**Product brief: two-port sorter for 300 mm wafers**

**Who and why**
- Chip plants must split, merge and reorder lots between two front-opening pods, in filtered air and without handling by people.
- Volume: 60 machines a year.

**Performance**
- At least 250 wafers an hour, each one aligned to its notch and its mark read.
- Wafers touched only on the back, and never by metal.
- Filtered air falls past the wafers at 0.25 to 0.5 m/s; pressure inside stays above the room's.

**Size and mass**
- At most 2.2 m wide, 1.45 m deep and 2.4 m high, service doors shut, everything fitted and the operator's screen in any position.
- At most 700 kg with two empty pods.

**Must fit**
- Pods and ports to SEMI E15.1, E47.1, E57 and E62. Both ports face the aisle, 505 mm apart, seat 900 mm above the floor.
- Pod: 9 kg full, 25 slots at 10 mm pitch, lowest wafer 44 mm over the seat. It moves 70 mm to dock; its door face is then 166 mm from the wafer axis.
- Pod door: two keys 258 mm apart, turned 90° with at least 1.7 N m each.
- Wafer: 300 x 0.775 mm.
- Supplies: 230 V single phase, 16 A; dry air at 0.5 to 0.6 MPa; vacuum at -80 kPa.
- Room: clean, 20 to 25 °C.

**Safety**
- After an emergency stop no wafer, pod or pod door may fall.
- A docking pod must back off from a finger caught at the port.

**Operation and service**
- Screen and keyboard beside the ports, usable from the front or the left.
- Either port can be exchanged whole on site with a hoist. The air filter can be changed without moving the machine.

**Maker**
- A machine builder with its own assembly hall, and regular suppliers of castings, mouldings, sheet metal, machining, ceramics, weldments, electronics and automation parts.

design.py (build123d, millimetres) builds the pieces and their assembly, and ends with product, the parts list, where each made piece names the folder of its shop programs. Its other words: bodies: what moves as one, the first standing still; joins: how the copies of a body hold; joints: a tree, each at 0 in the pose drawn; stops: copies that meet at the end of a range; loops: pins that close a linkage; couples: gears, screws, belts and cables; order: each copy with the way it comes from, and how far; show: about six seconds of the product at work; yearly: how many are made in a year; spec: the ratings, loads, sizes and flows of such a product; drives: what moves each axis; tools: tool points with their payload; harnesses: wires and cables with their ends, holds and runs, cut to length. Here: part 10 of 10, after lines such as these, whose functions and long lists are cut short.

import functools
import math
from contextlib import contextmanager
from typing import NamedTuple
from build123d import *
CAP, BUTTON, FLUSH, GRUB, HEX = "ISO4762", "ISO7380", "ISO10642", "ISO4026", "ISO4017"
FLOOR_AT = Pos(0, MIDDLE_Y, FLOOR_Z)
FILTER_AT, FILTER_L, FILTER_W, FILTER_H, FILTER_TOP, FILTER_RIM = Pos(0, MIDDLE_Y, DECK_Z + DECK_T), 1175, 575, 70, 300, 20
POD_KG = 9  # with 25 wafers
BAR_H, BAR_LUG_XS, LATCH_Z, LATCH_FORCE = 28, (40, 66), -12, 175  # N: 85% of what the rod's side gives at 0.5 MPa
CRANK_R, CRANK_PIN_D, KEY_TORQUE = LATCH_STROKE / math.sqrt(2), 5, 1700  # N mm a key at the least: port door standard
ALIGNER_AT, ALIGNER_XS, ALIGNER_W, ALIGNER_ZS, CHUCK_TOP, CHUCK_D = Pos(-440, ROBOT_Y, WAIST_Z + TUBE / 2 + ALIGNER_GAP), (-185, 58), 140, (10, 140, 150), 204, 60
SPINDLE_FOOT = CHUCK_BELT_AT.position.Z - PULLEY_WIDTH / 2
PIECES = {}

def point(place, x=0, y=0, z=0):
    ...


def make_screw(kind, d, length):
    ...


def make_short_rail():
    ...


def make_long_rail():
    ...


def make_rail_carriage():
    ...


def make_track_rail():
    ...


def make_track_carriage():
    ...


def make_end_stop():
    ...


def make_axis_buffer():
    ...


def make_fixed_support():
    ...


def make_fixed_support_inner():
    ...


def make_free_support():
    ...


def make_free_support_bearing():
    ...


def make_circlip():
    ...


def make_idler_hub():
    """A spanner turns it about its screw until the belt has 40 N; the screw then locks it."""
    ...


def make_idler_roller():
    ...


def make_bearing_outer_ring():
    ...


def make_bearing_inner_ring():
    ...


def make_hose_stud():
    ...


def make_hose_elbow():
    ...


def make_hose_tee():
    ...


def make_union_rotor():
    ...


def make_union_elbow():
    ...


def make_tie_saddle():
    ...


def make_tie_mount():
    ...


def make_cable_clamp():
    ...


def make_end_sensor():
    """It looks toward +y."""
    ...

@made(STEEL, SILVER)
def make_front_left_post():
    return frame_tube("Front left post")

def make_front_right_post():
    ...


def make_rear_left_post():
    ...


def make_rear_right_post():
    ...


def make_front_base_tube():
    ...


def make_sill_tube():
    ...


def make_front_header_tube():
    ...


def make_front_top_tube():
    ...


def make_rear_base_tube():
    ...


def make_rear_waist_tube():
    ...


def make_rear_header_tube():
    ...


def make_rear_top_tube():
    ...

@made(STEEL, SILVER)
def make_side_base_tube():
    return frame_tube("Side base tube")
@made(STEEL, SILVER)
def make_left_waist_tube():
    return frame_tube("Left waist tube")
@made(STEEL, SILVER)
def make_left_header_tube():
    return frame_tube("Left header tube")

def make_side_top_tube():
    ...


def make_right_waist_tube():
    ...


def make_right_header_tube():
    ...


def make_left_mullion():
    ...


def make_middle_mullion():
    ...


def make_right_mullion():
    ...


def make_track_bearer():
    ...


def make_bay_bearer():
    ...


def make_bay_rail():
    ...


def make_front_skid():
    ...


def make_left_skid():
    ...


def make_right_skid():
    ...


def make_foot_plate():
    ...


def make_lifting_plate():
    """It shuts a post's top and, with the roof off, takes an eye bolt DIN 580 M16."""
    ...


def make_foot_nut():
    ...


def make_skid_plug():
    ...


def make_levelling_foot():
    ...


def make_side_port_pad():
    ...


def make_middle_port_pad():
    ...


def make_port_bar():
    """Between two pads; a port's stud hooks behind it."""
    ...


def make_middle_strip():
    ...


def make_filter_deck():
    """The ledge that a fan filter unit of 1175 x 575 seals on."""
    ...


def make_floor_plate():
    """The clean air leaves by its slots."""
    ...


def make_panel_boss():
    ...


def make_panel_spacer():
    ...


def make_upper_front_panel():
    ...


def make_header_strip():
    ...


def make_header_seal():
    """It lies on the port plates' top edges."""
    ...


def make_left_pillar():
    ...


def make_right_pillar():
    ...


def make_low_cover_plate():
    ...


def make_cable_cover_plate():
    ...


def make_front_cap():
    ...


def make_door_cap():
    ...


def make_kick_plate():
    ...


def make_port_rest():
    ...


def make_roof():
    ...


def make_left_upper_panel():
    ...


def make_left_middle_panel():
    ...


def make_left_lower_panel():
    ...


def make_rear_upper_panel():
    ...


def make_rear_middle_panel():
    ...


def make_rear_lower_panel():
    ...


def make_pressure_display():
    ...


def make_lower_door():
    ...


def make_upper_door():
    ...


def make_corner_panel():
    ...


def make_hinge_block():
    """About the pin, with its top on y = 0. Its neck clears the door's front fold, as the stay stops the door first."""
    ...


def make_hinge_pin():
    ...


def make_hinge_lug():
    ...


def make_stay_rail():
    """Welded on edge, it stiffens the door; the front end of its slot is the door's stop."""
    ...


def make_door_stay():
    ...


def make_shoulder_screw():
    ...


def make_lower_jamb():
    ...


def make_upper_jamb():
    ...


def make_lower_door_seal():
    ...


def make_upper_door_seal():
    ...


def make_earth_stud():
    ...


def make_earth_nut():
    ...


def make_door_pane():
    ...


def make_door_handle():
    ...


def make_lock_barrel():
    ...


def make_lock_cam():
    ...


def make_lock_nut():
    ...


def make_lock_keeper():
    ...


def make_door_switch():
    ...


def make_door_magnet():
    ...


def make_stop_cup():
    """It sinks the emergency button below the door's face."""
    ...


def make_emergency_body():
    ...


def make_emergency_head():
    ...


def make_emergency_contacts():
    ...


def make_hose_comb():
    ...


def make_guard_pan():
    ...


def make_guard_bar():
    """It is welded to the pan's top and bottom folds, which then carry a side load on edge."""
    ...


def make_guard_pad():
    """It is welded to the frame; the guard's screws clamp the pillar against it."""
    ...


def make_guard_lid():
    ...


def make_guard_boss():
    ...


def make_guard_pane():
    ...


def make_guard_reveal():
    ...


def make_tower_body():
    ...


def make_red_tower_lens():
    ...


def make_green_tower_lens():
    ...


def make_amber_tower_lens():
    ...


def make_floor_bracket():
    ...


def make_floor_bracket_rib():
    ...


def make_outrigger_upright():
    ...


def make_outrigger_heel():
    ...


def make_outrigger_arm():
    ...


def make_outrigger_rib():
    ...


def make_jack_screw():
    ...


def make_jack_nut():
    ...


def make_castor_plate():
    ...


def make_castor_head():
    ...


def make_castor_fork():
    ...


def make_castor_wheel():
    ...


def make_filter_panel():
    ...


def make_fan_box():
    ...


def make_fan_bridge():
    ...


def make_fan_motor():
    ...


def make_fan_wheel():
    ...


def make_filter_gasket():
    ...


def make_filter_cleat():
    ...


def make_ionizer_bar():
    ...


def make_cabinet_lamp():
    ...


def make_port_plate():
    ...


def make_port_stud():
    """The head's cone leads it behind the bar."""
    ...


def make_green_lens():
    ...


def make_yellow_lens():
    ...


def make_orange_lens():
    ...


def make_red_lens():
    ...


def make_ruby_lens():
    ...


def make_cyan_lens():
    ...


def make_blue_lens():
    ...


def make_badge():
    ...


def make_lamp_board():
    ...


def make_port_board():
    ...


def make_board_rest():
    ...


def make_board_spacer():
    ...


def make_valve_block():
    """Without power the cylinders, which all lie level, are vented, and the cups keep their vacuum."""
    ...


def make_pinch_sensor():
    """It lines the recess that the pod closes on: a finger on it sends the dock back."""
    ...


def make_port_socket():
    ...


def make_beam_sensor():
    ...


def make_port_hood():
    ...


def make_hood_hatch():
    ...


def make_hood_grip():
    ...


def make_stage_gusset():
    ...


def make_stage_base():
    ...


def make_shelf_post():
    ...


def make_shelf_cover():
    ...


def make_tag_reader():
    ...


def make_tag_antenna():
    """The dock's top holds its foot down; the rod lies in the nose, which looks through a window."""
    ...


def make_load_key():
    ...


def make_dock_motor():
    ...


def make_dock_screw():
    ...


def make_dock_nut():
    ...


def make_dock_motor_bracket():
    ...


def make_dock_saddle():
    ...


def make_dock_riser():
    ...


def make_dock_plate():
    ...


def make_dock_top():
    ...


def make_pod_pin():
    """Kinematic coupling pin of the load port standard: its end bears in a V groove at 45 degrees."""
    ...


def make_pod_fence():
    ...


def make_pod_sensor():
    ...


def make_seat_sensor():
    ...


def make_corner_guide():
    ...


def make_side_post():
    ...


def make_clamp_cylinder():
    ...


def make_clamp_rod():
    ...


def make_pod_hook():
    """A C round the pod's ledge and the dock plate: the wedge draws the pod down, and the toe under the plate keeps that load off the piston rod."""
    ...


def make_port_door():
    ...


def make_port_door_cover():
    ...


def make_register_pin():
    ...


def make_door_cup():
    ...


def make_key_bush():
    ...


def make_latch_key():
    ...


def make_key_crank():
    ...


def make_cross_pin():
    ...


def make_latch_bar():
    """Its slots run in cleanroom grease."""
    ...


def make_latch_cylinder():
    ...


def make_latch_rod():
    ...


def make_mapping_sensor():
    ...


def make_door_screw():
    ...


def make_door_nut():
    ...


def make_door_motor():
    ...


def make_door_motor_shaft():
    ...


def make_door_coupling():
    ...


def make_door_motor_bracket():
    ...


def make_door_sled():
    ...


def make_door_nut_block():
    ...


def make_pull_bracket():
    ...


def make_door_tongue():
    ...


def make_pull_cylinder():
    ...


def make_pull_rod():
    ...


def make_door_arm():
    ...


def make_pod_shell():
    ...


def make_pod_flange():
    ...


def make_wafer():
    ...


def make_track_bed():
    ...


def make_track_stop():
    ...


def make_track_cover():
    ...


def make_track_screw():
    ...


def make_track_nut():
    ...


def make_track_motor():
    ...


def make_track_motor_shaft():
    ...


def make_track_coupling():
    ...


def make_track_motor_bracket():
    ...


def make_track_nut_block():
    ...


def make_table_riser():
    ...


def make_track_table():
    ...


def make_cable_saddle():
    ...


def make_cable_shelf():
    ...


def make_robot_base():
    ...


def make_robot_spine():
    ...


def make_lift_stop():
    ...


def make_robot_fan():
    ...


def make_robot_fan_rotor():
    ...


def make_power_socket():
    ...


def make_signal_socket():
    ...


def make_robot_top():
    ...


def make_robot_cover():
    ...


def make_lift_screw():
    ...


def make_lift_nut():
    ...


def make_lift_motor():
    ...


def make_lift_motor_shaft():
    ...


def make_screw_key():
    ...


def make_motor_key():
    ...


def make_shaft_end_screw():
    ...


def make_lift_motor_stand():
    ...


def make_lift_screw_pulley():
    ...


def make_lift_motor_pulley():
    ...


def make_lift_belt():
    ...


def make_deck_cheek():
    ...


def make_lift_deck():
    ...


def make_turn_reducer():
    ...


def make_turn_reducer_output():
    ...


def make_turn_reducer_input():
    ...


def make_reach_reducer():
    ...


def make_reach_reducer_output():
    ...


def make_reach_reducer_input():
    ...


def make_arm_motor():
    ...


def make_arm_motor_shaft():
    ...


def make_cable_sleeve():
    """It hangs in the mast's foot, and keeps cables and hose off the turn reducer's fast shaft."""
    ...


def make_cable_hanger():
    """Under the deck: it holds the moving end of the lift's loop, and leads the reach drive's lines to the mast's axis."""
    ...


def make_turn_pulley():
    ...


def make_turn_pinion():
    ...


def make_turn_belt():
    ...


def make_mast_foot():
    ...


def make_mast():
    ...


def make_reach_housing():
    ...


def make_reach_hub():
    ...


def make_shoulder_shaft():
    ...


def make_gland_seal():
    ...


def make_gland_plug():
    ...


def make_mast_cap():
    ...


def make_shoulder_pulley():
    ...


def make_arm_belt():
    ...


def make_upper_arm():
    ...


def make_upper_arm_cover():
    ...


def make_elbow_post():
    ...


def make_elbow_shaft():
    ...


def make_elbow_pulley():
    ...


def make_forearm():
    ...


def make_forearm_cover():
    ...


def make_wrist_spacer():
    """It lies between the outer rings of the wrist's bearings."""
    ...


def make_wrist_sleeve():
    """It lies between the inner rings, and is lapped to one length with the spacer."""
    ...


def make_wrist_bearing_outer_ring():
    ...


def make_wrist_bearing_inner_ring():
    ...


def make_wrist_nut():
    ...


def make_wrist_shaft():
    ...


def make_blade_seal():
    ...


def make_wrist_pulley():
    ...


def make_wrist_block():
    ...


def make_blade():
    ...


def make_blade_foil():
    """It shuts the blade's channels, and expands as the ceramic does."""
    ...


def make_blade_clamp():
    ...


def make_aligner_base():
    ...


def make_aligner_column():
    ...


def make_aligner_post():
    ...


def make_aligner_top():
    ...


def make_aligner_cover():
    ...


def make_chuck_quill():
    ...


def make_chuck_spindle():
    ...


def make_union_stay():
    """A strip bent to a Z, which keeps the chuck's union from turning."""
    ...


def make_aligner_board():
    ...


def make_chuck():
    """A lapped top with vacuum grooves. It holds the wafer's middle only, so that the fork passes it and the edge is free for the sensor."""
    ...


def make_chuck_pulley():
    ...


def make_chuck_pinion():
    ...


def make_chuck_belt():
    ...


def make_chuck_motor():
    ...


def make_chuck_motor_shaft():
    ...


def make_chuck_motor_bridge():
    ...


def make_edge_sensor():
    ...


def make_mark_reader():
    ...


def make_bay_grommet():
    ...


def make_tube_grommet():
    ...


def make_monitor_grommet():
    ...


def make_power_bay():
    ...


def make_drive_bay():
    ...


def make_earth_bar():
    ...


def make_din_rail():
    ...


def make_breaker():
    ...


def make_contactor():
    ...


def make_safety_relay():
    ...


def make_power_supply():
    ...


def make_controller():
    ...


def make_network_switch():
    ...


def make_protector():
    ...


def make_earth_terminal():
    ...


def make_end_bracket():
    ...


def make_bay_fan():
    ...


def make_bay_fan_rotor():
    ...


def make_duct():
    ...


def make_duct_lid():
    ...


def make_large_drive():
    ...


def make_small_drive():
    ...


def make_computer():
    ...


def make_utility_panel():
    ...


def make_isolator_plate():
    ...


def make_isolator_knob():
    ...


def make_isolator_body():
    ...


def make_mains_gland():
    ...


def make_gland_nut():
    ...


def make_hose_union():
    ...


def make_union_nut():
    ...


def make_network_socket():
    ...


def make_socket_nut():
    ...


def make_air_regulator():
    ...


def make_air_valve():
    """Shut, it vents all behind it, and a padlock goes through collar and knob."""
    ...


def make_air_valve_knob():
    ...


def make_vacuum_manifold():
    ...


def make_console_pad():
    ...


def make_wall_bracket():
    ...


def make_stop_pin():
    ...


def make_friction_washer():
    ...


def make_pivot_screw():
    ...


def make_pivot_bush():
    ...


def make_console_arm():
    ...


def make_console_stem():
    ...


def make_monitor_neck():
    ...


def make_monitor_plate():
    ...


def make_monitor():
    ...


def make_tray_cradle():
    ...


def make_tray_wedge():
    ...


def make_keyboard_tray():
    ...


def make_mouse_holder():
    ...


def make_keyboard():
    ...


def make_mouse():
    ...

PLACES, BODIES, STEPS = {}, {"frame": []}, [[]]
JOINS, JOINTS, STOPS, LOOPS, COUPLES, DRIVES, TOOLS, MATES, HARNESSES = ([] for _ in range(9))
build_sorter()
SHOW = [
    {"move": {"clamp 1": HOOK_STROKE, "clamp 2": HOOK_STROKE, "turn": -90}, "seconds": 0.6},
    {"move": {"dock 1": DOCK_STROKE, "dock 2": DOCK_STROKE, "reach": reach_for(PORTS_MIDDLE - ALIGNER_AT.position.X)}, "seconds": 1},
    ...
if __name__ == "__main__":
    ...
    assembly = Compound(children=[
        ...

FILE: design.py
        *[place * make_side_top_tube() for place in PLACES["Side top tube"]],  # Side top tube
        *[place * make_rear_left_post() for place in PLACES["Rear left post"]],  # Rear left post
        *[place * make_front_base_tube() for place in PLACES["Front base tube"]],  # Front base tube

        *[place * make_sill_tube() for place in PLACES["Sill tube"]],  # Sill tube
        *[place * make_front_header_tube() for place in PLACES["Front header tube"]],  # Front header tube
        *[place * make_front_top_tube() for place in PLACES["Front top tube"]],  # Front top tube
        *[place * make_rear_base_tube() for place in PLACES["Rear base tube"]],  # Rear base tube
        *[place * make_rear_waist_tube() for place in PLACES["Rear waist tube"]],  # Rear waist tube
        *[place * make_rear_header_tube() for place in PLACES["Rear header tube"]],  # Rear header tube
        *[place * make_rear_top_tube() for place in PLACES["Rear top tube"]],  # Rear top tube
        *[place * make_filter_deck() for place in PLACES["Filter deck"]],  # Filter deck
        *[place * make_front_right_post() for place in PLACES["Front right post"]],  # Front right post
        *[place * make_rear_right_post() for place in PLACES["Rear right post"]],  # Rear right post
        *[place * make_track_bearer() for place in PLACES["Track bearer"]],  # Track bearer
        *[place * make_left_mullion() for place in PLACES["Left mullion"]],  # Left mullion
        *[place * make_middle_mullion() for place in PLACES["Middle mullion"]],  # Middle mullion
        *[place * make_right_mullion() for place in PLACES["Right mullion"]],  # Right mullion
        *[place * make_bay_bearer() for place in PLACES["Bay bearer"]],  # Bay bearer
        *[place * make_bay_rail() for place in PLACES["Bay rail"]],  # Bay rail
        *[place * make_right_waist_tube() for place in PLACES["Right waist tube"]],  # Right waist tube
        *[place * make_right_header_tube() for place in PLACES["Right header tube"]],  # Right header tube
        *[place * make_front_skid() for place in PLACES["Front skid"]],  # Front skid
        *[place * make_left_skid() for place in PLACES["Left skid"]],  # Left skid
        *[place * make_right_skid() for place in PLACES["Right skid"]],  # Right skid
        *[place * make_side_port_pad() for place in PLACES["Side port pad"]],  # Side port pad
        *[place * make_middle_port_pad() for place in PLACES["Middle port pad"]],  # Middle port pad
        *[place * make_port_bar() for place in PLACES["Port bar"]],  # Port bar
        *[place * make_guard_pad() for place in PLACES["Guard pad"]],  # Guard pad
        *[place * make_console_pad() for place in PLACES["Console pad"]],  # Console pad
        *[place * make_middle_strip() for place in PLACES["Middle strip"]],  # Middle strip
        *[place * make_foot_plate() for place in PLACES["Foot plate"]],  # Foot plate
        *[place * make_lifting_plate() for place in PLACES["Lifting plate"]],  # Lifting plate
        *[place * make_lower_jamb() for place in PLACES["Lower jamb"]],  # Lower jamb
        *[place * make_upper_jamb() for place in PLACES["Upper jamb"]],  # Upper jamb
        *[place * make_skid_plug() for place in PLACES["Skid plug"]],  # Skid plug
        *[place * make_levelling_foot() for place in PLACES["Levelling foot"]],  # Levelling foot
        *[place * make_foot_nut() for place in PLACES["Foot nut"]],  # Foot nut
        *[place * make_floor_bracket() for place in PLACES["Floor bracket"]],  # Floor bracket
        *[place * make_floor_bracket_rib() for place in PLACES["Floor bracket rib"]],  # Floor bracket rib
        *[place * make_earth_stud() for place in PLACES["Earth stud"]],  # Earth stud
        *[place * make_earth_nut() for place in PLACES["Earth nut"]],  # Earth nut
        *[place * make_tie_mount() for place in PLACES["Tie mount"]],  # Tie mount
        *[place * make_tube_grommet() for place in PLACES["Tube grommet"]],  # Tube grommet
        *[place * make_floor_plate() for place in PLACES["Floor plate"]],  # Floor plate
        *[place * make_screw(BUTTON, 5, 8) for place in PLACES["Button screw M5x8"]],  # Button screw M5x8
        *[place * make_track_bed() for place in PLACES["Track bed"]],  # Track bed
        *[place * make_track_rail() for place in PLACES["Track rail"]],  # Track rail
        *[place * make_screw(CAP, 5, 16) for place in PLACES["Cap screw M5x16"]],  # Cap screw M5x16
        *[place * make_track_carriage() for place in PLACES["Track carriage"]],  # Track carriage
        *[place * make_track_screw() for place in PLACES["Track screw"]],  # Track screw
        *[place * make_track_nut() for place in PLACES["Track nut"]],  # Track nut
        *[place * make_track_nut_block() for place in PLACES["Track nut block"]],  # Track nut block
        *[place * make_screw(CAP, 5, 20) for place in PLACES["Cap screw M5x20"]],  # Cap screw M5x20
        *[place * make_fixed_support() for place in PLACES["Fixed support"]],  # Fixed support
        *[place * make_fixed_support_inner() for place in PLACES["Fixed support inner"]],  # Fixed support inner
        *[place * make_free_support() for place in PLACES["Free support"]],  # Free support
        *[place * make_free_support_bearing() for place in PLACES["Free support bearing"]],  # Free support bearing
        *[place * make_circlip() for place in PLACES["Circlip"]],  # Circlip
        *[place * make_screw(CAP, 6, 45) for place in PLACES["Cap screw M6x45"]],  # Cap screw M6x45
        *[place * make_track_stop() for place in PLACES["Track stop"]],  # Track stop
        *[place * make_axis_buffer() for place in PLACES["Axis buffer"]],  # Axis buffer
        *[place * make_screw(CAP, 8, 30) for place in PLACES["Cap screw M8x30"]],  # Cap screw M8x30
        *[place * make_track_coupling() for place in PLACES["Track coupling"]],  # Track coupling
        *[place * make_track_motor_bracket() for place in PLACES["Track motor bracket"]],  # Track motor bracket
        *[place * make_screw(CAP, 6, 25) for place in PLACES["Cap screw M6x25"]],  # Cap screw M6x25
        *[place * make_track_motor() for place in PLACES["Track motor"]],  # Track motor
        *[place * make_track_motor_shaft() for place in PLACES["Track motor shaft"]],  # Track motor shaft
        *[place * make_screw(CAP, 6, 20) for place in PLACES["Cap screw M6x20"]],  # Cap screw M6x20
        *[place * make_table_riser() for place in PLACES["Table riser"]],  # Table riser
        *[place * make_track_table() for place in PLACES["Track table"]],  # Track table
        *[place * make_screw(CAP, 5, 35) for place in PLACES["Cap screw M5x35"]],  # Cap screw M5x35
        *[place * make_track_cover() for place in PLACES["Track cover"]],  # Track cover
        *[place * make_screw(BUTTON, 4, 8) for place in PLACES["Button screw M4x8"]],  # Button screw M4x8
        *[place * make_cable_saddle() for place in PLACES["Cable saddle"]],  # Cable saddle
        *[place * make_screw(CAP, 4, 20) for place in PLACES["Cap screw M4x20"]],  # Cap screw M4x20
        *[place * make_robot_spine() for place in PLACES["Robot spine"]],  # Robot spine
        *[place * make_power_socket() for place in PLACES["Power socket"]],  # Power socket
        *[place * make_signal_socket() for place in PLACES["Signal socket"]],  # Signal socket
        *[place * make_hose_elbow() for place in PLACES["Hose elbow"]],  # Hose elbow
        *[place * make_long_rail() for place in PLACES["Long rail"]],  # Long rail
        *[place * make_screw(CAP, 4, 16) for place in PLACES["Cap screw M4x16"]],  # Cap screw M4x16
        *[place * make_rail_carriage() for place in PLACES["Rail carriage"]],  # Rail carriage
        *[place * make_deck_cheek() for place in PLACES["Deck cheek"]],  # Deck cheek
        *[place * make_screw(CAP, 4, 12) for place in PLACES["Cap screw M4x12"]],  # Cap screw M4x12
        *[place * make_lift_screw() for place in PLACES["Lift screw"]],  # Lift screw
        *[place * make_lift_nut() for place in PLACES["Lift nut"]],  # Lift nut
        *[place * make_lift_deck() for place in PLACES["Lift deck"]],  # Lift deck
        *[place * make_turn_reducer() for place in PLACES["Turn reducer"]],  # Turn reducer
        *[place * make_turn_reducer_output() for place in PLACES["Turn reducer output"]],  # Turn reducer output
        *[place * make_turn_reducer_input() for place in PLACES["Turn reducer input"]],  # Turn reducer input
        *[place * make_screw(CAP, 3, 16) for place in PLACES["Cap screw M3x16"]],  # Cap screw M3x16
        *[place * make_arm_motor() for place in PLACES["Arm motor"]],  # Arm motor
        *[place * make_arm_motor_shaft() for place in PLACES["Arm motor shaft"]],  # Arm motor shaft
        *[place * make_turn_pinion() for place in PLACES["Turn pinion"]],  # Turn pinion
        *[place * make_screw(GRUB, 4, 5) for place in PLACES["Set screw M4x5"]],  # Set screw M4x5
        *[place * make_turn_belt() for place in PLACES["Turn belt"]],  # Turn belt
        *[place * make_turn_pulley() for place in PLACES["Turn pulley"]],  # Turn pulley
        *[place * make_screw(CAP, 3, 10) for place in PLACES["Cap screw M3x10"]],  # Cap screw M3x10
        *[place * make_mast_foot() for place in PLACES["Mast foot"]],  # Mast foot
        *[place * make_cable_sleeve() for place in PLACES["Cable sleeve"]],  # Cable sleeve
        *[place * make_idler_hub() for place in PLACES["Idler hub"]],  # Idler hub
        *[place * make_idler_roller() for place in PLACES["Idler roller"]],  # Idler roller
        *[place * make_cable_hanger() for place in PLACES["Cable hanger"]],  # Cable hanger
        *[place * make_screw(BUTTON, 4, 10) for place in PLACES["Button screw M4x10"]],  # Button screw M4x10
        *[place * make_lift_screw_pulley() for place in PLACES["Lift screw pulley"]],  # Lift screw pulley
        *[place * make_screw_key() for place in PLACES["Screw key"]],  # Screw key
        *[place * make_motor_key() for place in PLACES["Motor key"]],  # Motor key
        *[place * make_shaft_end_screw() for place in PLACES["Shaft end screw"]],  # Shaft end screw
        *[place * make_lift_stop() for place in PLACES["Lift stop"]],  # Lift stop
        *[place * make_robot_fan() for place in PLACES["Robot fan"]],  # Robot fan
        *[place * make_robot_fan_rotor() for place in PLACES["Robot fan rotor"]],  # Robot fan rotor
        *[place * make_screw(CAP, 4, 30) for place in PLACES["Cap screw M4x30"]],  # Cap screw M4x30
        *[place * make_lift_motor_stand() for place in PLACES["Lift motor stand"]],  # Lift motor stand
        *[place * make_lift_motor() for place in PLACES["Lift motor"]],  # Lift motor
        *[place * make_lift_motor_shaft() for place in PLACES["Lift motor shaft"]],  # Lift motor shaft
        *[place * make_lift_motor_pulley() for place in PLACES["Lift motor pulley"]],  # Lift motor pulley
        *[place * make_lift_belt() for place in PLACES["Lift belt"]],  # Lift belt
        *[place * make_robot_base() for place in PLACES["Robot base"]],  # Robot base
        *[place * make_mast() for place in PLACES["Mast"]],  # Mast
        *[place * make_screw(FLUSH, 4, 12) for place in PLACES["Countersunk screw M4x12"]],  # Countersunk screw M4x12
        *[place * make_robot_top() for place in PLACES["Robot top"]],  # Robot top
        *[place * make_reach_housing() for place in PLACES["Reach housing"]],  # Reach housing
        *[place * make_reach_reducer() for place in PLACES["Reach reducer"]],  # Reach reducer
        *[place * make_reach_reducer_input() for place in PLACES["Reach reducer input"]],  # Reach reducer input
        *[place * make_reach_reducer_output() for place in PLACES["Reach reducer output"]],  # Reach reducer output
        *[place * make_reach_hub() for place in PLACES["Reach hub"]],  # Reach hub
        *[place * make_screw(GRUB, 4, 8) for place in PLACES["Set screw M4x8"]],  # Set screw M4x8
        *[place * make_shoulder_shaft() for place in PLACES["Shoulder shaft"]],  # Shoulder shaft
        *[place * make_gland_seal() for place in PLACES["Gland seal"]],  # Gland seal
        *[place * make_mast_cap() for place in PLACES["Mast cap"]],  # Mast cap
        *[place * make_gland_plug() for place in PLACES["Gland plug"]],  # Gland plug
        *[place * make_hose_stud() for place in PLACES["Hose stud"]],  # Hose stud
        *[place * make_shoulder_pulley() for place in PLACES["Shoulder pulley"]],  # Shoulder pulley
        *[place * make_robot_cover() for place in PLACES["Robot cover"]],  # Robot cover
        *[place * make_cable_shelf() for place in PLACES["Cable shelf"]],  # Cable shelf
        *[place * make_screw(CAP, 5, 12) for place in PLACES["Cap screw M5x12"]],  # Cap screw M5x12
        *[place * make_upper_arm() for place in PLACES["Upper arm"]],  # Upper arm
        *[place * make_elbow_post() for place in PLACES["Elbow post"]],  # Elbow post
        *[place * make_bearing_outer_ring() for place in PLACES["Bearing outer ring"]],  # Bearing outer ring
        *[place * make_bearing_inner_ring() for place in PLACES["Bearing inner ring"]],  # Bearing inner ring
        *[place * make_forearm() for place in PLACES["Forearm"]],  # Forearm
        *[place * make_elbow_shaft() for place in PLACES["Elbow shaft"]],  # Elbow shaft
        *[place * make_screw(CAP, 4, 8) for place in PLACES["Cap screw M4x8"]],  # Cap screw M4x8
        *[place * make_wrist_spacer() for place in PLACES["Wrist spacer"]],  # Wrist spacer
        *[place * make_wrist_sleeve() for place in PLACES["Wrist sleeve"]],  # Wrist sleeve
        *[place * make_wrist_bearing_outer_ring() for place in PLACES["Wrist bearing outer ring"]],  # Wrist bearing outer ring
        *[place * make_wrist_bearing_inner_ring() for place in PLACES["Wrist bearing inner ring"]],  # Wrist bearing inner ring
        *[place * make_wrist_nut() for place in PLACES["Wrist nut"]],  # Wrist nut
        *[place * make_wrist_shaft() for place in PLACES["Wrist shaft"]],  # Wrist shaft
        *[place * make_arm_belt() for place in PLACES["Arm belt"]],  # Arm belt
        *[place * make_wrist_pulley() for place in PLACES["Wrist pulley"]],  # Wrist pulley
        *[place * make_union_rotor() for place in PLACES["Union rotor"]],  # Union rotor
        *[place * make_union_elbow() for place in PLACES["Union elbow"]],  # Union elbow
        *[place * make_forearm_cover() for place in PLACES["Forearm cover"]],  # Forearm cover
        *[place * make_screw(FLUSH, 3, 8) for place in PLACES["Countersunk screw M3x8"]],  # Countersunk screw M3x8
        *[place * make_elbow_pulley() for place in PLACES["Elbow pulley"]],  # Elbow pulley
        *[place * make_screw(GRUB, 5, 5) for place in PLACES["Set screw M5x5"]],  # Set screw M5x5
        *[place * make_upper_arm_cover() for place in PLACES["Upper arm cover"]],  # Upper arm cover
        *[place * make_wrist_block() for place in PLACES["Wrist block"]],  # Wrist block
        *[place * make_blade_seal() for place in PLACES["Blade seal"]],  # Blade seal
        *[place * make_blade() for place in PLACES["Blade"]],  # Blade
        *[place * make_blade_foil() for place in PLACES["Blade foil"]],  # Blade foil
        *[place * make_blade_clamp() for place in PLACES["Blade clamp"]],  # Blade clamp
        *[place * make_screw(FLUSH, 3, 12) for place in PLACES["Countersunk screw M3x12"]],  # Countersunk screw M3x12
        *[place * make_upper_front_panel() for place in PLACES["Upper front panel"]],  # Upper front panel
        *[place * make_panel_boss() for place in PLACES["Panel boss"]],  # Panel boss
        *[place * make_screw(CAP, 5, 60) for place in PLACES["Cap screw M5x60"]],  # Cap screw M5x60
        *[place * make_header_strip() for place in PLACES["Header strip"]],  # Header strip
        *[place * make_header_seal() for place in PLACES["Header seal"]],  # Header seal
        *[place * make_left_pillar() for place in PLACES["Left pillar"]],  # Left pillar
        *[place * make_panel_spacer() for place in PLACES["Panel spacer"]],  # Panel spacer
        *[place * make_right_pillar() for place in PLACES["Right pillar"]],  # Right pillar
        *[place * make_low_cover_plate() for place in PLACES["Low cover plate"]],  # Low cover plate
        *[place * make_cable_cover_plate() for place in PLACES["Cable cover plate"]],  # Cable cover plate
        *[place * make_kick_plate() for place in PLACES["Kick plate"]],  # Kick plate
        *[place * make_screw(BUTTON, 5, 30) for place in PLACES["Button screw M5x30"]],  # Button screw M5x30
        *[place * make_screw(BUTTON, 6, 10) for place in PLACES["Button screw M6x10"]],  # Button screw M6x10
        *[place * make_front_cap() for place in PLACES["Front cap"]],  # Front cap
        *[place * make_port_rest() for place in PLACES["Port rest"]],  # Port rest
        *[place * make_screw(HEX, 5, 30) for place in PLACES["Hexagon screw M5x30"]],  # Hexagon screw M5x30
        *[place * make_tower_body() for place in PLACES["Tower body"]],  # Tower body
        *[place * make_red_tower_lens() for place in PLACES["Red tower lens"]],  # Red tower lens
        *[place * make_green_tower_lens() for place in PLACES["Green tower lens"]],  # Green tower lens
        *[place * make_amber_tower_lens() for place in PLACES["Amber tower lens"]],  # Amber tower lens
        *[place * make_aligner_top() for place in PLACES["Aligner top"]],  # Aligner top
        *[place * make_chuck_quill() for place in PLACES["Chuck quill"]],  # Chuck quill
        *[place * make_chuck_spindle() for place in PLACES["Chuck spindle"]],  # Chuck spindle
        *[place * make_chuck() for place in PLACES["Chuck"]],  # Chuck
        *[place * make_chuck_pulley() for place in PLACES["Chuck pulley"]],  # Chuck pulley
        *[place * make_chuck_motor_bridge() for place in PLACES["Chuck motor bridge"]],  # Chuck motor bridge
        *[place * make_chuck_motor() for place in PLACES["Chuck motor"]],  # Chuck motor
        *[place * make_chuck_motor_shaft() for place in PLACES["Chuck motor shaft"]],  # Chuck motor shaft
        *[place * make_chuck_pinion() for place in PLACES["Chuck pinion"]],  # Chuck pinion
        *[place * make_screw(GRUB, 3, 4) for place in PLACES["Set screw M3x4"]],  # Set screw M3x4
        *[place * make_chuck_belt() for place in PLACES["Chuck belt"]],  # Chuck belt
        *[place * make_mark_reader() for place in PLACES["Mark reader"]],  # Mark reader
        *[place * make_aligner_column() for place in PLACES["Aligner column"]],  # Aligner column
        *[place * make_aligner_post() for place in PLACES["Aligner post"]],  # Aligner post
        *[place * make_edge_sensor() for place in PLACES["Edge sensor"]],  # Edge sensor
        *[place * make_union_stay() for place in PLACES["Union stay"]],  # Union stay
        *[place * make_aligner_base() for place in PLACES["Aligner base"]],  # Aligner base
        *[place * make_board_rest() for place in PLACES["Board rest"]],  # Board rest
        *[place * make_board_spacer() for place in PLACES["Board spacer"]],  # Board spacer
        *[place * make_aligner_board() for place in PLACES["Aligner board"]],  # Aligner board
        *[place * make_power_bay() for place in PLACES["Power bay"]],  # Power bay
        *[place * make_din_rail() for place in PLACES["Din rail"]],  # Din rail
        *[place * make_end_bracket() for place in PLACES["End bracket"]],  # End bracket
        *[place * make_earth_terminal() for place in PLACES["Earth terminal"]],  # Earth terminal
        *[place * make_breaker() for place in PLACES["Breaker"]],  # Breaker
        *[place * make_contactor() for place in PLACES["Contactor"]],  # Contactor
        *[place * make_power_supply() for place in PLACES["Power supply"]],  # Power supply
        *[place * make_safety_relay() for place in PLACES["Safety relay"]],  # Safety relay
        *[place * make_protector() for place in PLACES["Protector"]],  # Protector
        *[place * make_controller() for place in PLACES["Controller"]],  # Controller
        *[place * make_network_switch() for place in PLACES["Network switch"]],  # Network switch
        *[place * make_duct() for place in PLACES["Duct"]],  # Duct
        *[place * make_bay_grommet() for place in PLACES["Bay grommet"]],  # Bay grommet
        *[place * make_drive_bay() for place in PLACES["Drive bay"]],  # Drive bay
        *[place * make_small_drive() for place in PLACES["Small drive"]],  # Small drive
        *[place * make_large_drive() for place in PLACES["Large drive"]],  # Large drive
        *[place * make_computer() for place in PLACES["Computer"]],  # Computer
        *[place * make_earth_bar() for place in PLACES["Earth bar"]],  # Earth bar
        *[place * make_bay_fan() for place in PLACES["Bay fan"]],  # Bay fan
        *[place * make_bay_fan_rotor() for place in PLACES["Bay fan rotor"]],  # Bay fan rotor
        *[place * make_filter_gasket() for place in PLACES["Filter gasket"]],  # Filter gasket
        *[place * make_fan_bridge() for place in PLACES["Fan bridge"]],  # Fan bridge
        *[place * make_fan_motor() for place in PLACES["Fan motor"]],  # Fan motor
        *[place * make_fan_wheel() for place in PLACES["Fan wheel"]],  # Fan wheel
        *[place * make_fan_box() for place in PLACES["Fan box"]],  # Fan box
        *[place * make_filter_panel() for place in PLACES["Filter panel"]],  # Filter panel
        *[place * make_filter_cleat() for place in PLACES["Filter cleat"]],  # Filter cleat
        *[place * make_ionizer_bar() for place in PLACES["Ionizer bar"]],  # Ionizer bar
        *[place * make_cabinet_lamp() for place in PLACES["Cabinet lamp"]],  # Cabinet lamp
        *[place * make_roof() for place in PLACES["Roof"]],  # Roof
        *[place * make_wafer() for place in PLACES["Wafer"]],  # Wafer
        *[place * make_port_plate() for place in PLACES["Port plate"]],  # Port plate
        *[place * make_port_stud() for place in PLACES["Port stud"]],  # Port stud
        *[place * make_green_lens() for place in PLACES["Green lens"]],  # Green lens
        *[place * make_yellow_lens() for place in PLACES["Yellow lens"]],  # Yellow lens
        *[place * make_orange_lens() for place in PLACES["Orange lens"]],  # Orange lens
        *[place * make_red_lens() for place in PLACES["Red lens"]],  # Red lens
        *[place * make_ruby_lens() for place in PLACES["Ruby lens"]],  # Ruby lens
        *[place * make_cyan_lens() for place in PLACES["Cyan lens"]],  # Cyan lens
        *[place * make_blue_lens() for place in PLACES["Blue lens"]],  # Blue lens
        *[place * make_badge() for place in PLACES["Badge"]],  # Badge
        *[place * make_lamp_board() for place in PLACES["Lamp board"]],  # Lamp board
        *[place * make_port_board() for place in PLACES["Port board"]],  # Port board
        *[place * make_port_socket() for place in PLACES["Port socket"]],  # Port socket
        *[place * make_valve_block() for place in PLACES["Valve block"]],  # Valve block
        *[place * make_beam_sensor() for place in PLACES["Beam sensor"]],  # Beam sensor
        *[place * make_screw(BUTTON, 3, 8) for place in PLACES["Button screw M3x8"]],  # Button screw M3x8
        *[place * make_pinch_sensor() for place in PLACES["Pinch sensor"]],  # Pinch sensor
        *[place * make_end_sensor() for place in PLACES["End sensor"]],  # End sensor
        *[place * make_cable_clamp() for place in PLACES["Cable clamp"]],  # Cable clamp
        *[place * make_end_stop() for place in PLACES["End stop"]],  # End stop
        *[place * make_pull_bracket() for place in PLACES["Pull bracket"]],  # Pull bracket
        *[place * make_short_rail() for place in PLACES["Short rail"]],  # Short rail
        *[place * make_door_tongue() for place in PLACES["Door tongue"]],  # Door tongue
        *[place * make_door_sled() for place in PLACES["Door sled"]],  # Door sled
        *[place * make_pull_cylinder() for place in PLACES["Pull cylinder"]],  # Pull cylinder
        *[place * make_pull_rod() for place in PLACES["Pull rod"]],  # Pull rod
        *[place * make_door_screw() for place in PLACES["Door screw"]],  # Door screw
        *[place * make_door_nut() for place in PLACES["Door nut"]],  # Door nut
        *[place * make_door_nut_block() for place in PLACES["Door nut block"]],  # Door nut block
        *[place * make_door_coupling() for place in PLACES["Door coupling"]],  # Door coupling
        *[place * make_door_motor_bracket() for place in PLACES["Door motor bracket"]],  # Door motor bracket
        *[place * make_door_motor() for place in PLACES["Door motor"]],  # Door motor
        *[place * make_door_motor_shaft() for place in PLACES["Door motor shaft"]],  # Door motor shaft
        *[place * make_port_door() for place in PLACES["Port door"]],  # Port door
        *[place * make_register_pin() for place in PLACES["Register pin"]],  # Register pin
        *[place * make_door_cup() for place in PLACES["Door cup"]],  # Door cup
        *[place * make_key_bush() for place in PLACES["Key bush"]],  # Key bush
        *[place * make_latch_key() for place in PLACES["Latch key"]],  # Latch key
        *[place * make_key_crank() for place in PLACES["Key crank"]],  # Key crank
        *[place * make_cross_pin() for place in PLACES["Cross pin"]],  # Cross pin
        *[place * make_latch_bar() for place in PLACES["Latch bar"]],  # Latch bar
        *[place * make_latch_cylinder() for place in PLACES["Latch cylinder"]],  # Latch cylinder
        *[place * make_latch_rod() for place in PLACES["Latch rod"]],  # Latch rod
        *[place * make_hose_tee() for place in PLACES["Hose tee"]],  # Hose tee
        *[place * make_mapping_sensor() for place in PLACES["Mapping sensor"]],  # Mapping sensor
        *[place * make_door_arm() for place in PLACES["Door arm"]],  # Door arm
        *[place * make_stage_gusset() for place in PLACES["Stage gusset"]],  # Stage gusset
        *[place * make_stage_base() for place in PLACES["Stage base"]],  # Stage base
        *[place * make_dock_motor_bracket() for place in PLACES["Dock motor bracket"]],  # Dock motor bracket
        *[place * make_dock_motor() for place in PLACES["Dock motor"]],  # Dock motor
        *[place * make_dock_screw() for place in PLACES["Dock screw"]],  # Dock screw
        *[place * make_dock_saddle() for place in PLACES["Dock saddle"]],  # Dock saddle
        *[place * make_dock_nut() for place in PLACES["Dock nut"]],  # Dock nut
        *[place * make_shelf_post() for place in PLACES["Shelf post"]],  # Shelf post
        *[place * make_tag_reader() for place in PLACES["Tag reader"]],  # Tag reader
        *[place * make_tag_antenna() for place in PLACES["Tag antenna"]],  # Tag antenna
        *[place * make_shelf_cover() for place in PLACES["Shelf cover"]],  # Shelf cover
        *[place * make_load_key() for place in PLACES["Load key"]],  # Load key
        *[place * make_dock_riser() for place in PLACES["Dock riser"]],  # Dock riser
        *[place * make_dock_plate() for place in PLACES["Dock plate"]],  # Dock plate
        *[place * make_pod_hook() for place in PLACES["Pod hook"]],  # Pod hook
        *[place * make_clamp_cylinder() for place in PLACES["Clamp cylinder"]],  # Clamp cylinder
        *[place * make_clamp_rod() for place in PLACES["Clamp rod"]],  # Clamp rod
        *[place * make_seat_sensor() for place in PLACES["Seat sensor"]],  # Seat sensor
        *[place * make_screw(CAP, 6, 80) for place in PLACES["Cap screw M6x80"]],  # Cap screw M6x80
        *[place * make_dock_top() for place in PLACES["Dock top"]],  # Dock top
        *[place * make_pod_pin() for place in PLACES["Pod pin"]],  # Pod pin
        *[place * make_pod_fence() for place in PLACES["Pod fence"]],  # Pod fence
        *[place * make_pod_sensor() for place in PLACES["Pod sensor"]],  # Pod sensor
        *[place * make_corner_guide() for place in PLACES["Corner guide"]],  # Corner guide
        *[place * make_side_post() for place in PLACES["Side post"]],  # Side post
        *[place * make_port_door_cover() for place in PLACES["Port door cover"]],  # Port door cover
        *[place * make_port_hood() for place in PLACES["Port hood"]],  # Port hood
        *[place * make_hood_grip() for place in PLACES["Hood grip"]],  # Hood grip
        *[place * make_hood_hatch() for place in PLACES["Hood hatch"]],  # Hood hatch
        *[place * make_screw(BUTTON, 8, 20) for place in PLACES["Button screw M8x20"]],  # Button screw M8x20
        *[place * make_utility_panel() for place in PLACES["Utility panel"]],  # Utility panel
        *[place * make_isolator_body() for place in PLACES["Isolator body"]],  # Isolator body
        *[place * make_isolator_plate() for place in PLACES["Isolator plate"]],  # Isolator plate
        *[place * make_isolator_knob() for place in PLACES["Isolator knob"]],  # Isolator knob
        *[place * make_mains_gland() for place in PLACES["Mains gland"]],  # Mains gland
        *[place * make_gland_nut() for place in PLACES["Gland nut"]],  # Gland nut
        *[place * make_network_socket() for place in PLACES["Network socket"]],  # Network socket
        *[place * make_socket_nut() for place in PLACES["Socket nut"]],  # Socket nut
        *[place * make_hose_union() for place in PLACES["Hose union"]],  # Hose union
        *[place * make_union_nut() for place in PLACES["Union nut"]],  # Union nut
        *[place * make_air_regulator() for place in PLACES["Air regulator"]],  # Air regulator
        *[place * make_air_valve() for place in PLACES["Air valve"]],  # Air valve
        *[place * make_air_valve_knob() for place in PLACES["Air valve knob"]],  # Air valve knob
        *[place * make_vacuum_manifold() for place in PLACES["Vacuum manifold"]],  # Vacuum manifold
        *[place * make_duct_lid() for place in PLACES["Duct lid"]],  # Duct lid
        *[place * make_hinge_block() for place in PLACES["Hinge block"]],  # Hinge block
        *[place * make_hinge_pin() for place in PLACES["Hinge pin"]],  # Hinge pin
        *[place * make_lock_keeper() for place in PLACES["Lock keeper"]],  # Lock keeper
        *[place * make_door_switch() for place in PLACES["Door switch"]],  # Door switch
        *[place * make_lower_door_seal() for place in PLACES["Lower door seal"]],  # Lower door seal
        *[place * make_lower_door() for place in PLACES["Lower door"]],  # Lower door
        *[place * make_hinge_lug() for place in PLACES["Hinge lug"]],  # Hinge lug
        *[place * make_stay_rail() for place in PLACES["Stay rail"]],  # Stay rail
        *[place * make_door_stay() for place in PLACES["Door stay"]],  # Door stay
        *[place * make_shoulder_screw() for place in PLACES["Shoulder screw"]],  # Shoulder screw
        *[place * make_door_handle() for place in PLACES["Door handle"]],  # Door handle
        *[place * make_door_magnet() for place in PLACES["Door magnet"]],  # Door magnet
        *[place * make_lock_barrel() for place in PLACES["Lock barrel"]],  # Lock barrel
        *[place * make_lock_nut() for place in PLACES["Lock nut"]],  # Lock nut
        *[place * make_lock_cam() for place in PLACES["Lock cam"]],  # Lock cam
        *[place * make_tie_saddle() for place in PLACES["Tie saddle"]],  # Tie saddle
        *[place * make_door_pane() for place in PLACES["Door pane"]],  # Door pane
        *[place * make_hose_comb() for place in PLACES["Hose comb"]],  # Hose comb
        *[place * make_door_cap() for place in PLACES["Door cap"]],  # Door cap
        *[place * make_stop_cup() for place in PLACES["Stop cup"]],  # Stop cup
        *[place * make_emergency_body() for place in PLACES["Emergency body"]],  # Emergency body
        *[place * make_emergency_head() for place in PLACES["Emergency head"]],  # Emergency head
        *[place * make_emergency_contacts() for place in PLACES["Emergency contacts"]],  # Emergency contacts
        *[place * make_upper_door_seal() for place in PLACES["Upper door seal"]],  # Upper door seal
        *[place * make_upper_door() for place in PLACES["Upper door"]],  # Upper door
        *[place * make_aligner_cover() for place in PLACES["Aligner cover"]],  # Aligner cover
        *[place * make_guard_pan() for place in PLACES["Guard pan"]],  # Guard pan
        *[place * make_guard_bar() for place in PLACES["Guard bar"]],  # Guard bar
        *[place * make_guard_boss() for place in PLACES["Guard boss"]],  # Guard boss
        *[place * make_guard_pane() for place in PLACES["Guard pane"]],  # Guard pane
        *[place * make_guard_reveal() for place in PLACES["Guard reveal"]],  # Guard reveal
        *[place * make_guard_lid() for place in PLACES["Guard lid"]],  # Guard lid
        *[place * make_left_upper_panel() for place in PLACES["Left upper panel"]],  # Left upper panel
        *[place * make_pressure_display() for place in PLACES["Pressure display"]],  # Pressure display
        *[place * make_left_lower_panel() for place in PLACES["Left lower panel"]],  # Left lower panel
        *[place * make_left_middle_panel() for place in PLACES["Left middle panel"]],  # Left middle panel
        *[place * make_rear_upper_panel() for place in PLACES["Rear upper panel"]],  # Rear upper panel
        *[place * make_rear_middle_panel() for place in PLACES["Rear middle panel"]],  # Rear middle panel
        *[place * make_rear_lower_panel() for place in PLACES["Rear lower panel"]],  # Rear lower panel
        *[place * make_corner_panel() for place in PLACES["Corner panel"]],  # Corner panel
        *[place * make_monitor_grommet() for place in PLACES["Monitor grommet"]],  # Monitor grommet
        *[place * make_outrigger_upright() for place in PLACES["Outrigger upright"]],  # Outrigger upright
        *[place * make_outrigger_heel() for place in PLACES["Outrigger heel"]],  # Outrigger heel
        *[place * make_outrigger_arm() for place in PLACES["Outrigger arm"]],  # Outrigger arm
        *[place * make_outrigger_rib() for place in PLACES["Outrigger rib"]],  # Outrigger rib
        *[place * make_jack_screw() for place in PLACES["Jack screw"]],  # Jack screw
        *[place * make_jack_nut() for place in PLACES["Jack nut"]],  # Jack nut
        *[place * make_castor_plate() for place in PLACES["Castor plate"]],  # Castor plate
        *[place * make_castor_head() for place in PLACES["Castor head"]],  # Castor head
        *[place * make_castor_fork() for place in PLACES["Castor fork"]],  # Castor fork
        *[place * make_castor_wheel() for place in PLACES["Castor wheel"]],  # Castor wheel
        *[place * make_screw(CAP, 8, 45) for place in PLACES["Cap screw M8x45"]],  # Cap screw M8x45
        *[place * make_wall_bracket() for place in PLACES["Wall bracket"]],  # Wall bracket

        *[place * make_stop_pin() for place in PLACES["Stop pin"]],  # Stop pin
        *[place * make_friction_washer() for place in PLACES["Friction washer"]],  # Friction washer
        *[place * make_console_arm() for place in PLACES["Console arm"]],  # Console arm
        *[place * make_pivot_bush() for place in PLACES["Pivot bush"]],  # Pivot bush
        *[place * make_pivot_screw() for place in PLACES["Pivot screw"]],  # Pivot screw
        *[place * make_console_stem() for place in PLACES["Console stem"]],  # Console stem
        *[place * make_tray_cradle() for place in PLACES["Tray cradle"]],  # Tray cradle
        *[place * make_tray_wedge() for place in PLACES["Tray wedge"]],  # Tray wedge
        *[place * make_keyboard_tray() for place in PLACES["Keyboard tray"]],  # Keyboard tray
        *[place * make_mouse_holder() for place in PLACES["Mouse holder"]],  # Mouse holder
        *[place * make_monitor_neck() for place in PLACES["Monitor neck"]],  # Monitor neck
        *[place * make_monitor_plate() for place in PLACES["Monitor plate"]],  # Monitor plate
        *[place * make_monitor() for place in PLACES["Monitor"]],  # Monitor
        *[place * make_keyboard() for place in PLACES["Keyboard"]],  # Keyboard
        *[place * make_mouse() for place in PLACES["Mouse"]],  # Mouse
        *[place * make_pod_shell() for place in PLACES["Pod shell"]],  # Pod shell
        *[place * make_pod_flange() for place in PLACES["Pod flange"]],  # Pod flange
    ])

# Supplies and loads
#   230 V 16 A by the mains gland and the main switch (harness Mains):
#     breaker 1 and both contactors: servo drives of track and lift (2.8 A each), turn and reach (0.9 A each)
#     breaker 2: fan filter unit, 0.8 A;  breaker 3: the 24 V supply
#     earth terminals: frame (and by straps its doors and the switchgear's panel), fan unit, supply, and the drive bay's bar with a wire to each drive
#   each drive: its motor and absolute encoder, and the lift's brake (harnesses Axes and Robot)
#   24 V 20 A from that supply, by the protector's channels of 4 A at most (harness Control):
#     1: controller, and by it tower, ionizer, pressure display, the air's pressure switch, and the vacuum valves and switches of blade and chuck;
#        each port board's logic, with RS-485, lamp board, load key, tag reader with its antenna, and all sensors (harnesses Port)
#     2, 3, through the safety relay's contacts: each port's dock motor, door motor, brake and valve coils
#     4, through its third contact: aligner board, with RS-485; on it chuck motor and edge sensor (harness Aligner)
#     5: computer, and by USB-C the monitor;  6: the drives' logic, their fan, the robot's fan and the brake;  7: lamp
#     8: network switch, and over Ethernet the mark reader;  safety relay: emergency button and two door switches in, the contactors' coils out
#   dry air at 0.5 MPa, by the lockable exhaust valve and the regulator: clamp, latch and pull cylinders;  vacuum at -80 kPa, by the manifold: door cups, blade and chuck
product = {
    "name": "Two-port 300 mm wafer sorter",
    "yearly": 60,
    "pieces": PIECES,
    "bodies": BODIES,
    "joins": JOINS,
    "joints": JOINTS,
    "stops": STOPS,
    "loops": LOOPS,
    "couples": COUPLES,
    "drives": DRIVES,
    "tools": TOOLS,
    "harnesses": HARNESSES,
    "order": STEPS[0],
    "show": SHOW,
    "spec": {
        "grams": 560000,
        "size": [1850, 1280, 2127],
        "volts": 230,
        "watts": 3500,
        "wafer": 300,
        "bar": 6,  # dry air
        "rpm": 60,  # the aligner's chuck
        "range_c": [20, 25],
        "flows": [{"of": "air", "in": point(FILTER_AT, 0, 0, -20), "out": point(FLOOR_AT, 0, 0, -80)},  # the clean air, from the filter to under the floor
                  {"of": "air", "bar": 0.8, "in": point(ALIGNER_AT, z=CHUCK_TOP - 2), "out": point(ALIGNER_AT, z=SPINDLE_FOOT + 10), "bore": 2}],  # the chuck's vacuum
        "mates": MATES,
        "loads": [*[{"on": f"Dock top-{k}", "newtons": 10 * POD_KG} for k in (1, 2)], {"on": "Keyboard tray-1", "newtons": 100}],  # full pods; an operator's hands
        "work": [{"drive": f"latch {k}", "by": "fluid", "out": f"latch {k} left key", "travel": 90, "newtons": KEY_TORQUE, "rated": LATCH_FORCE / 2} for k in (1, 2)],  # half for each key
    },
}
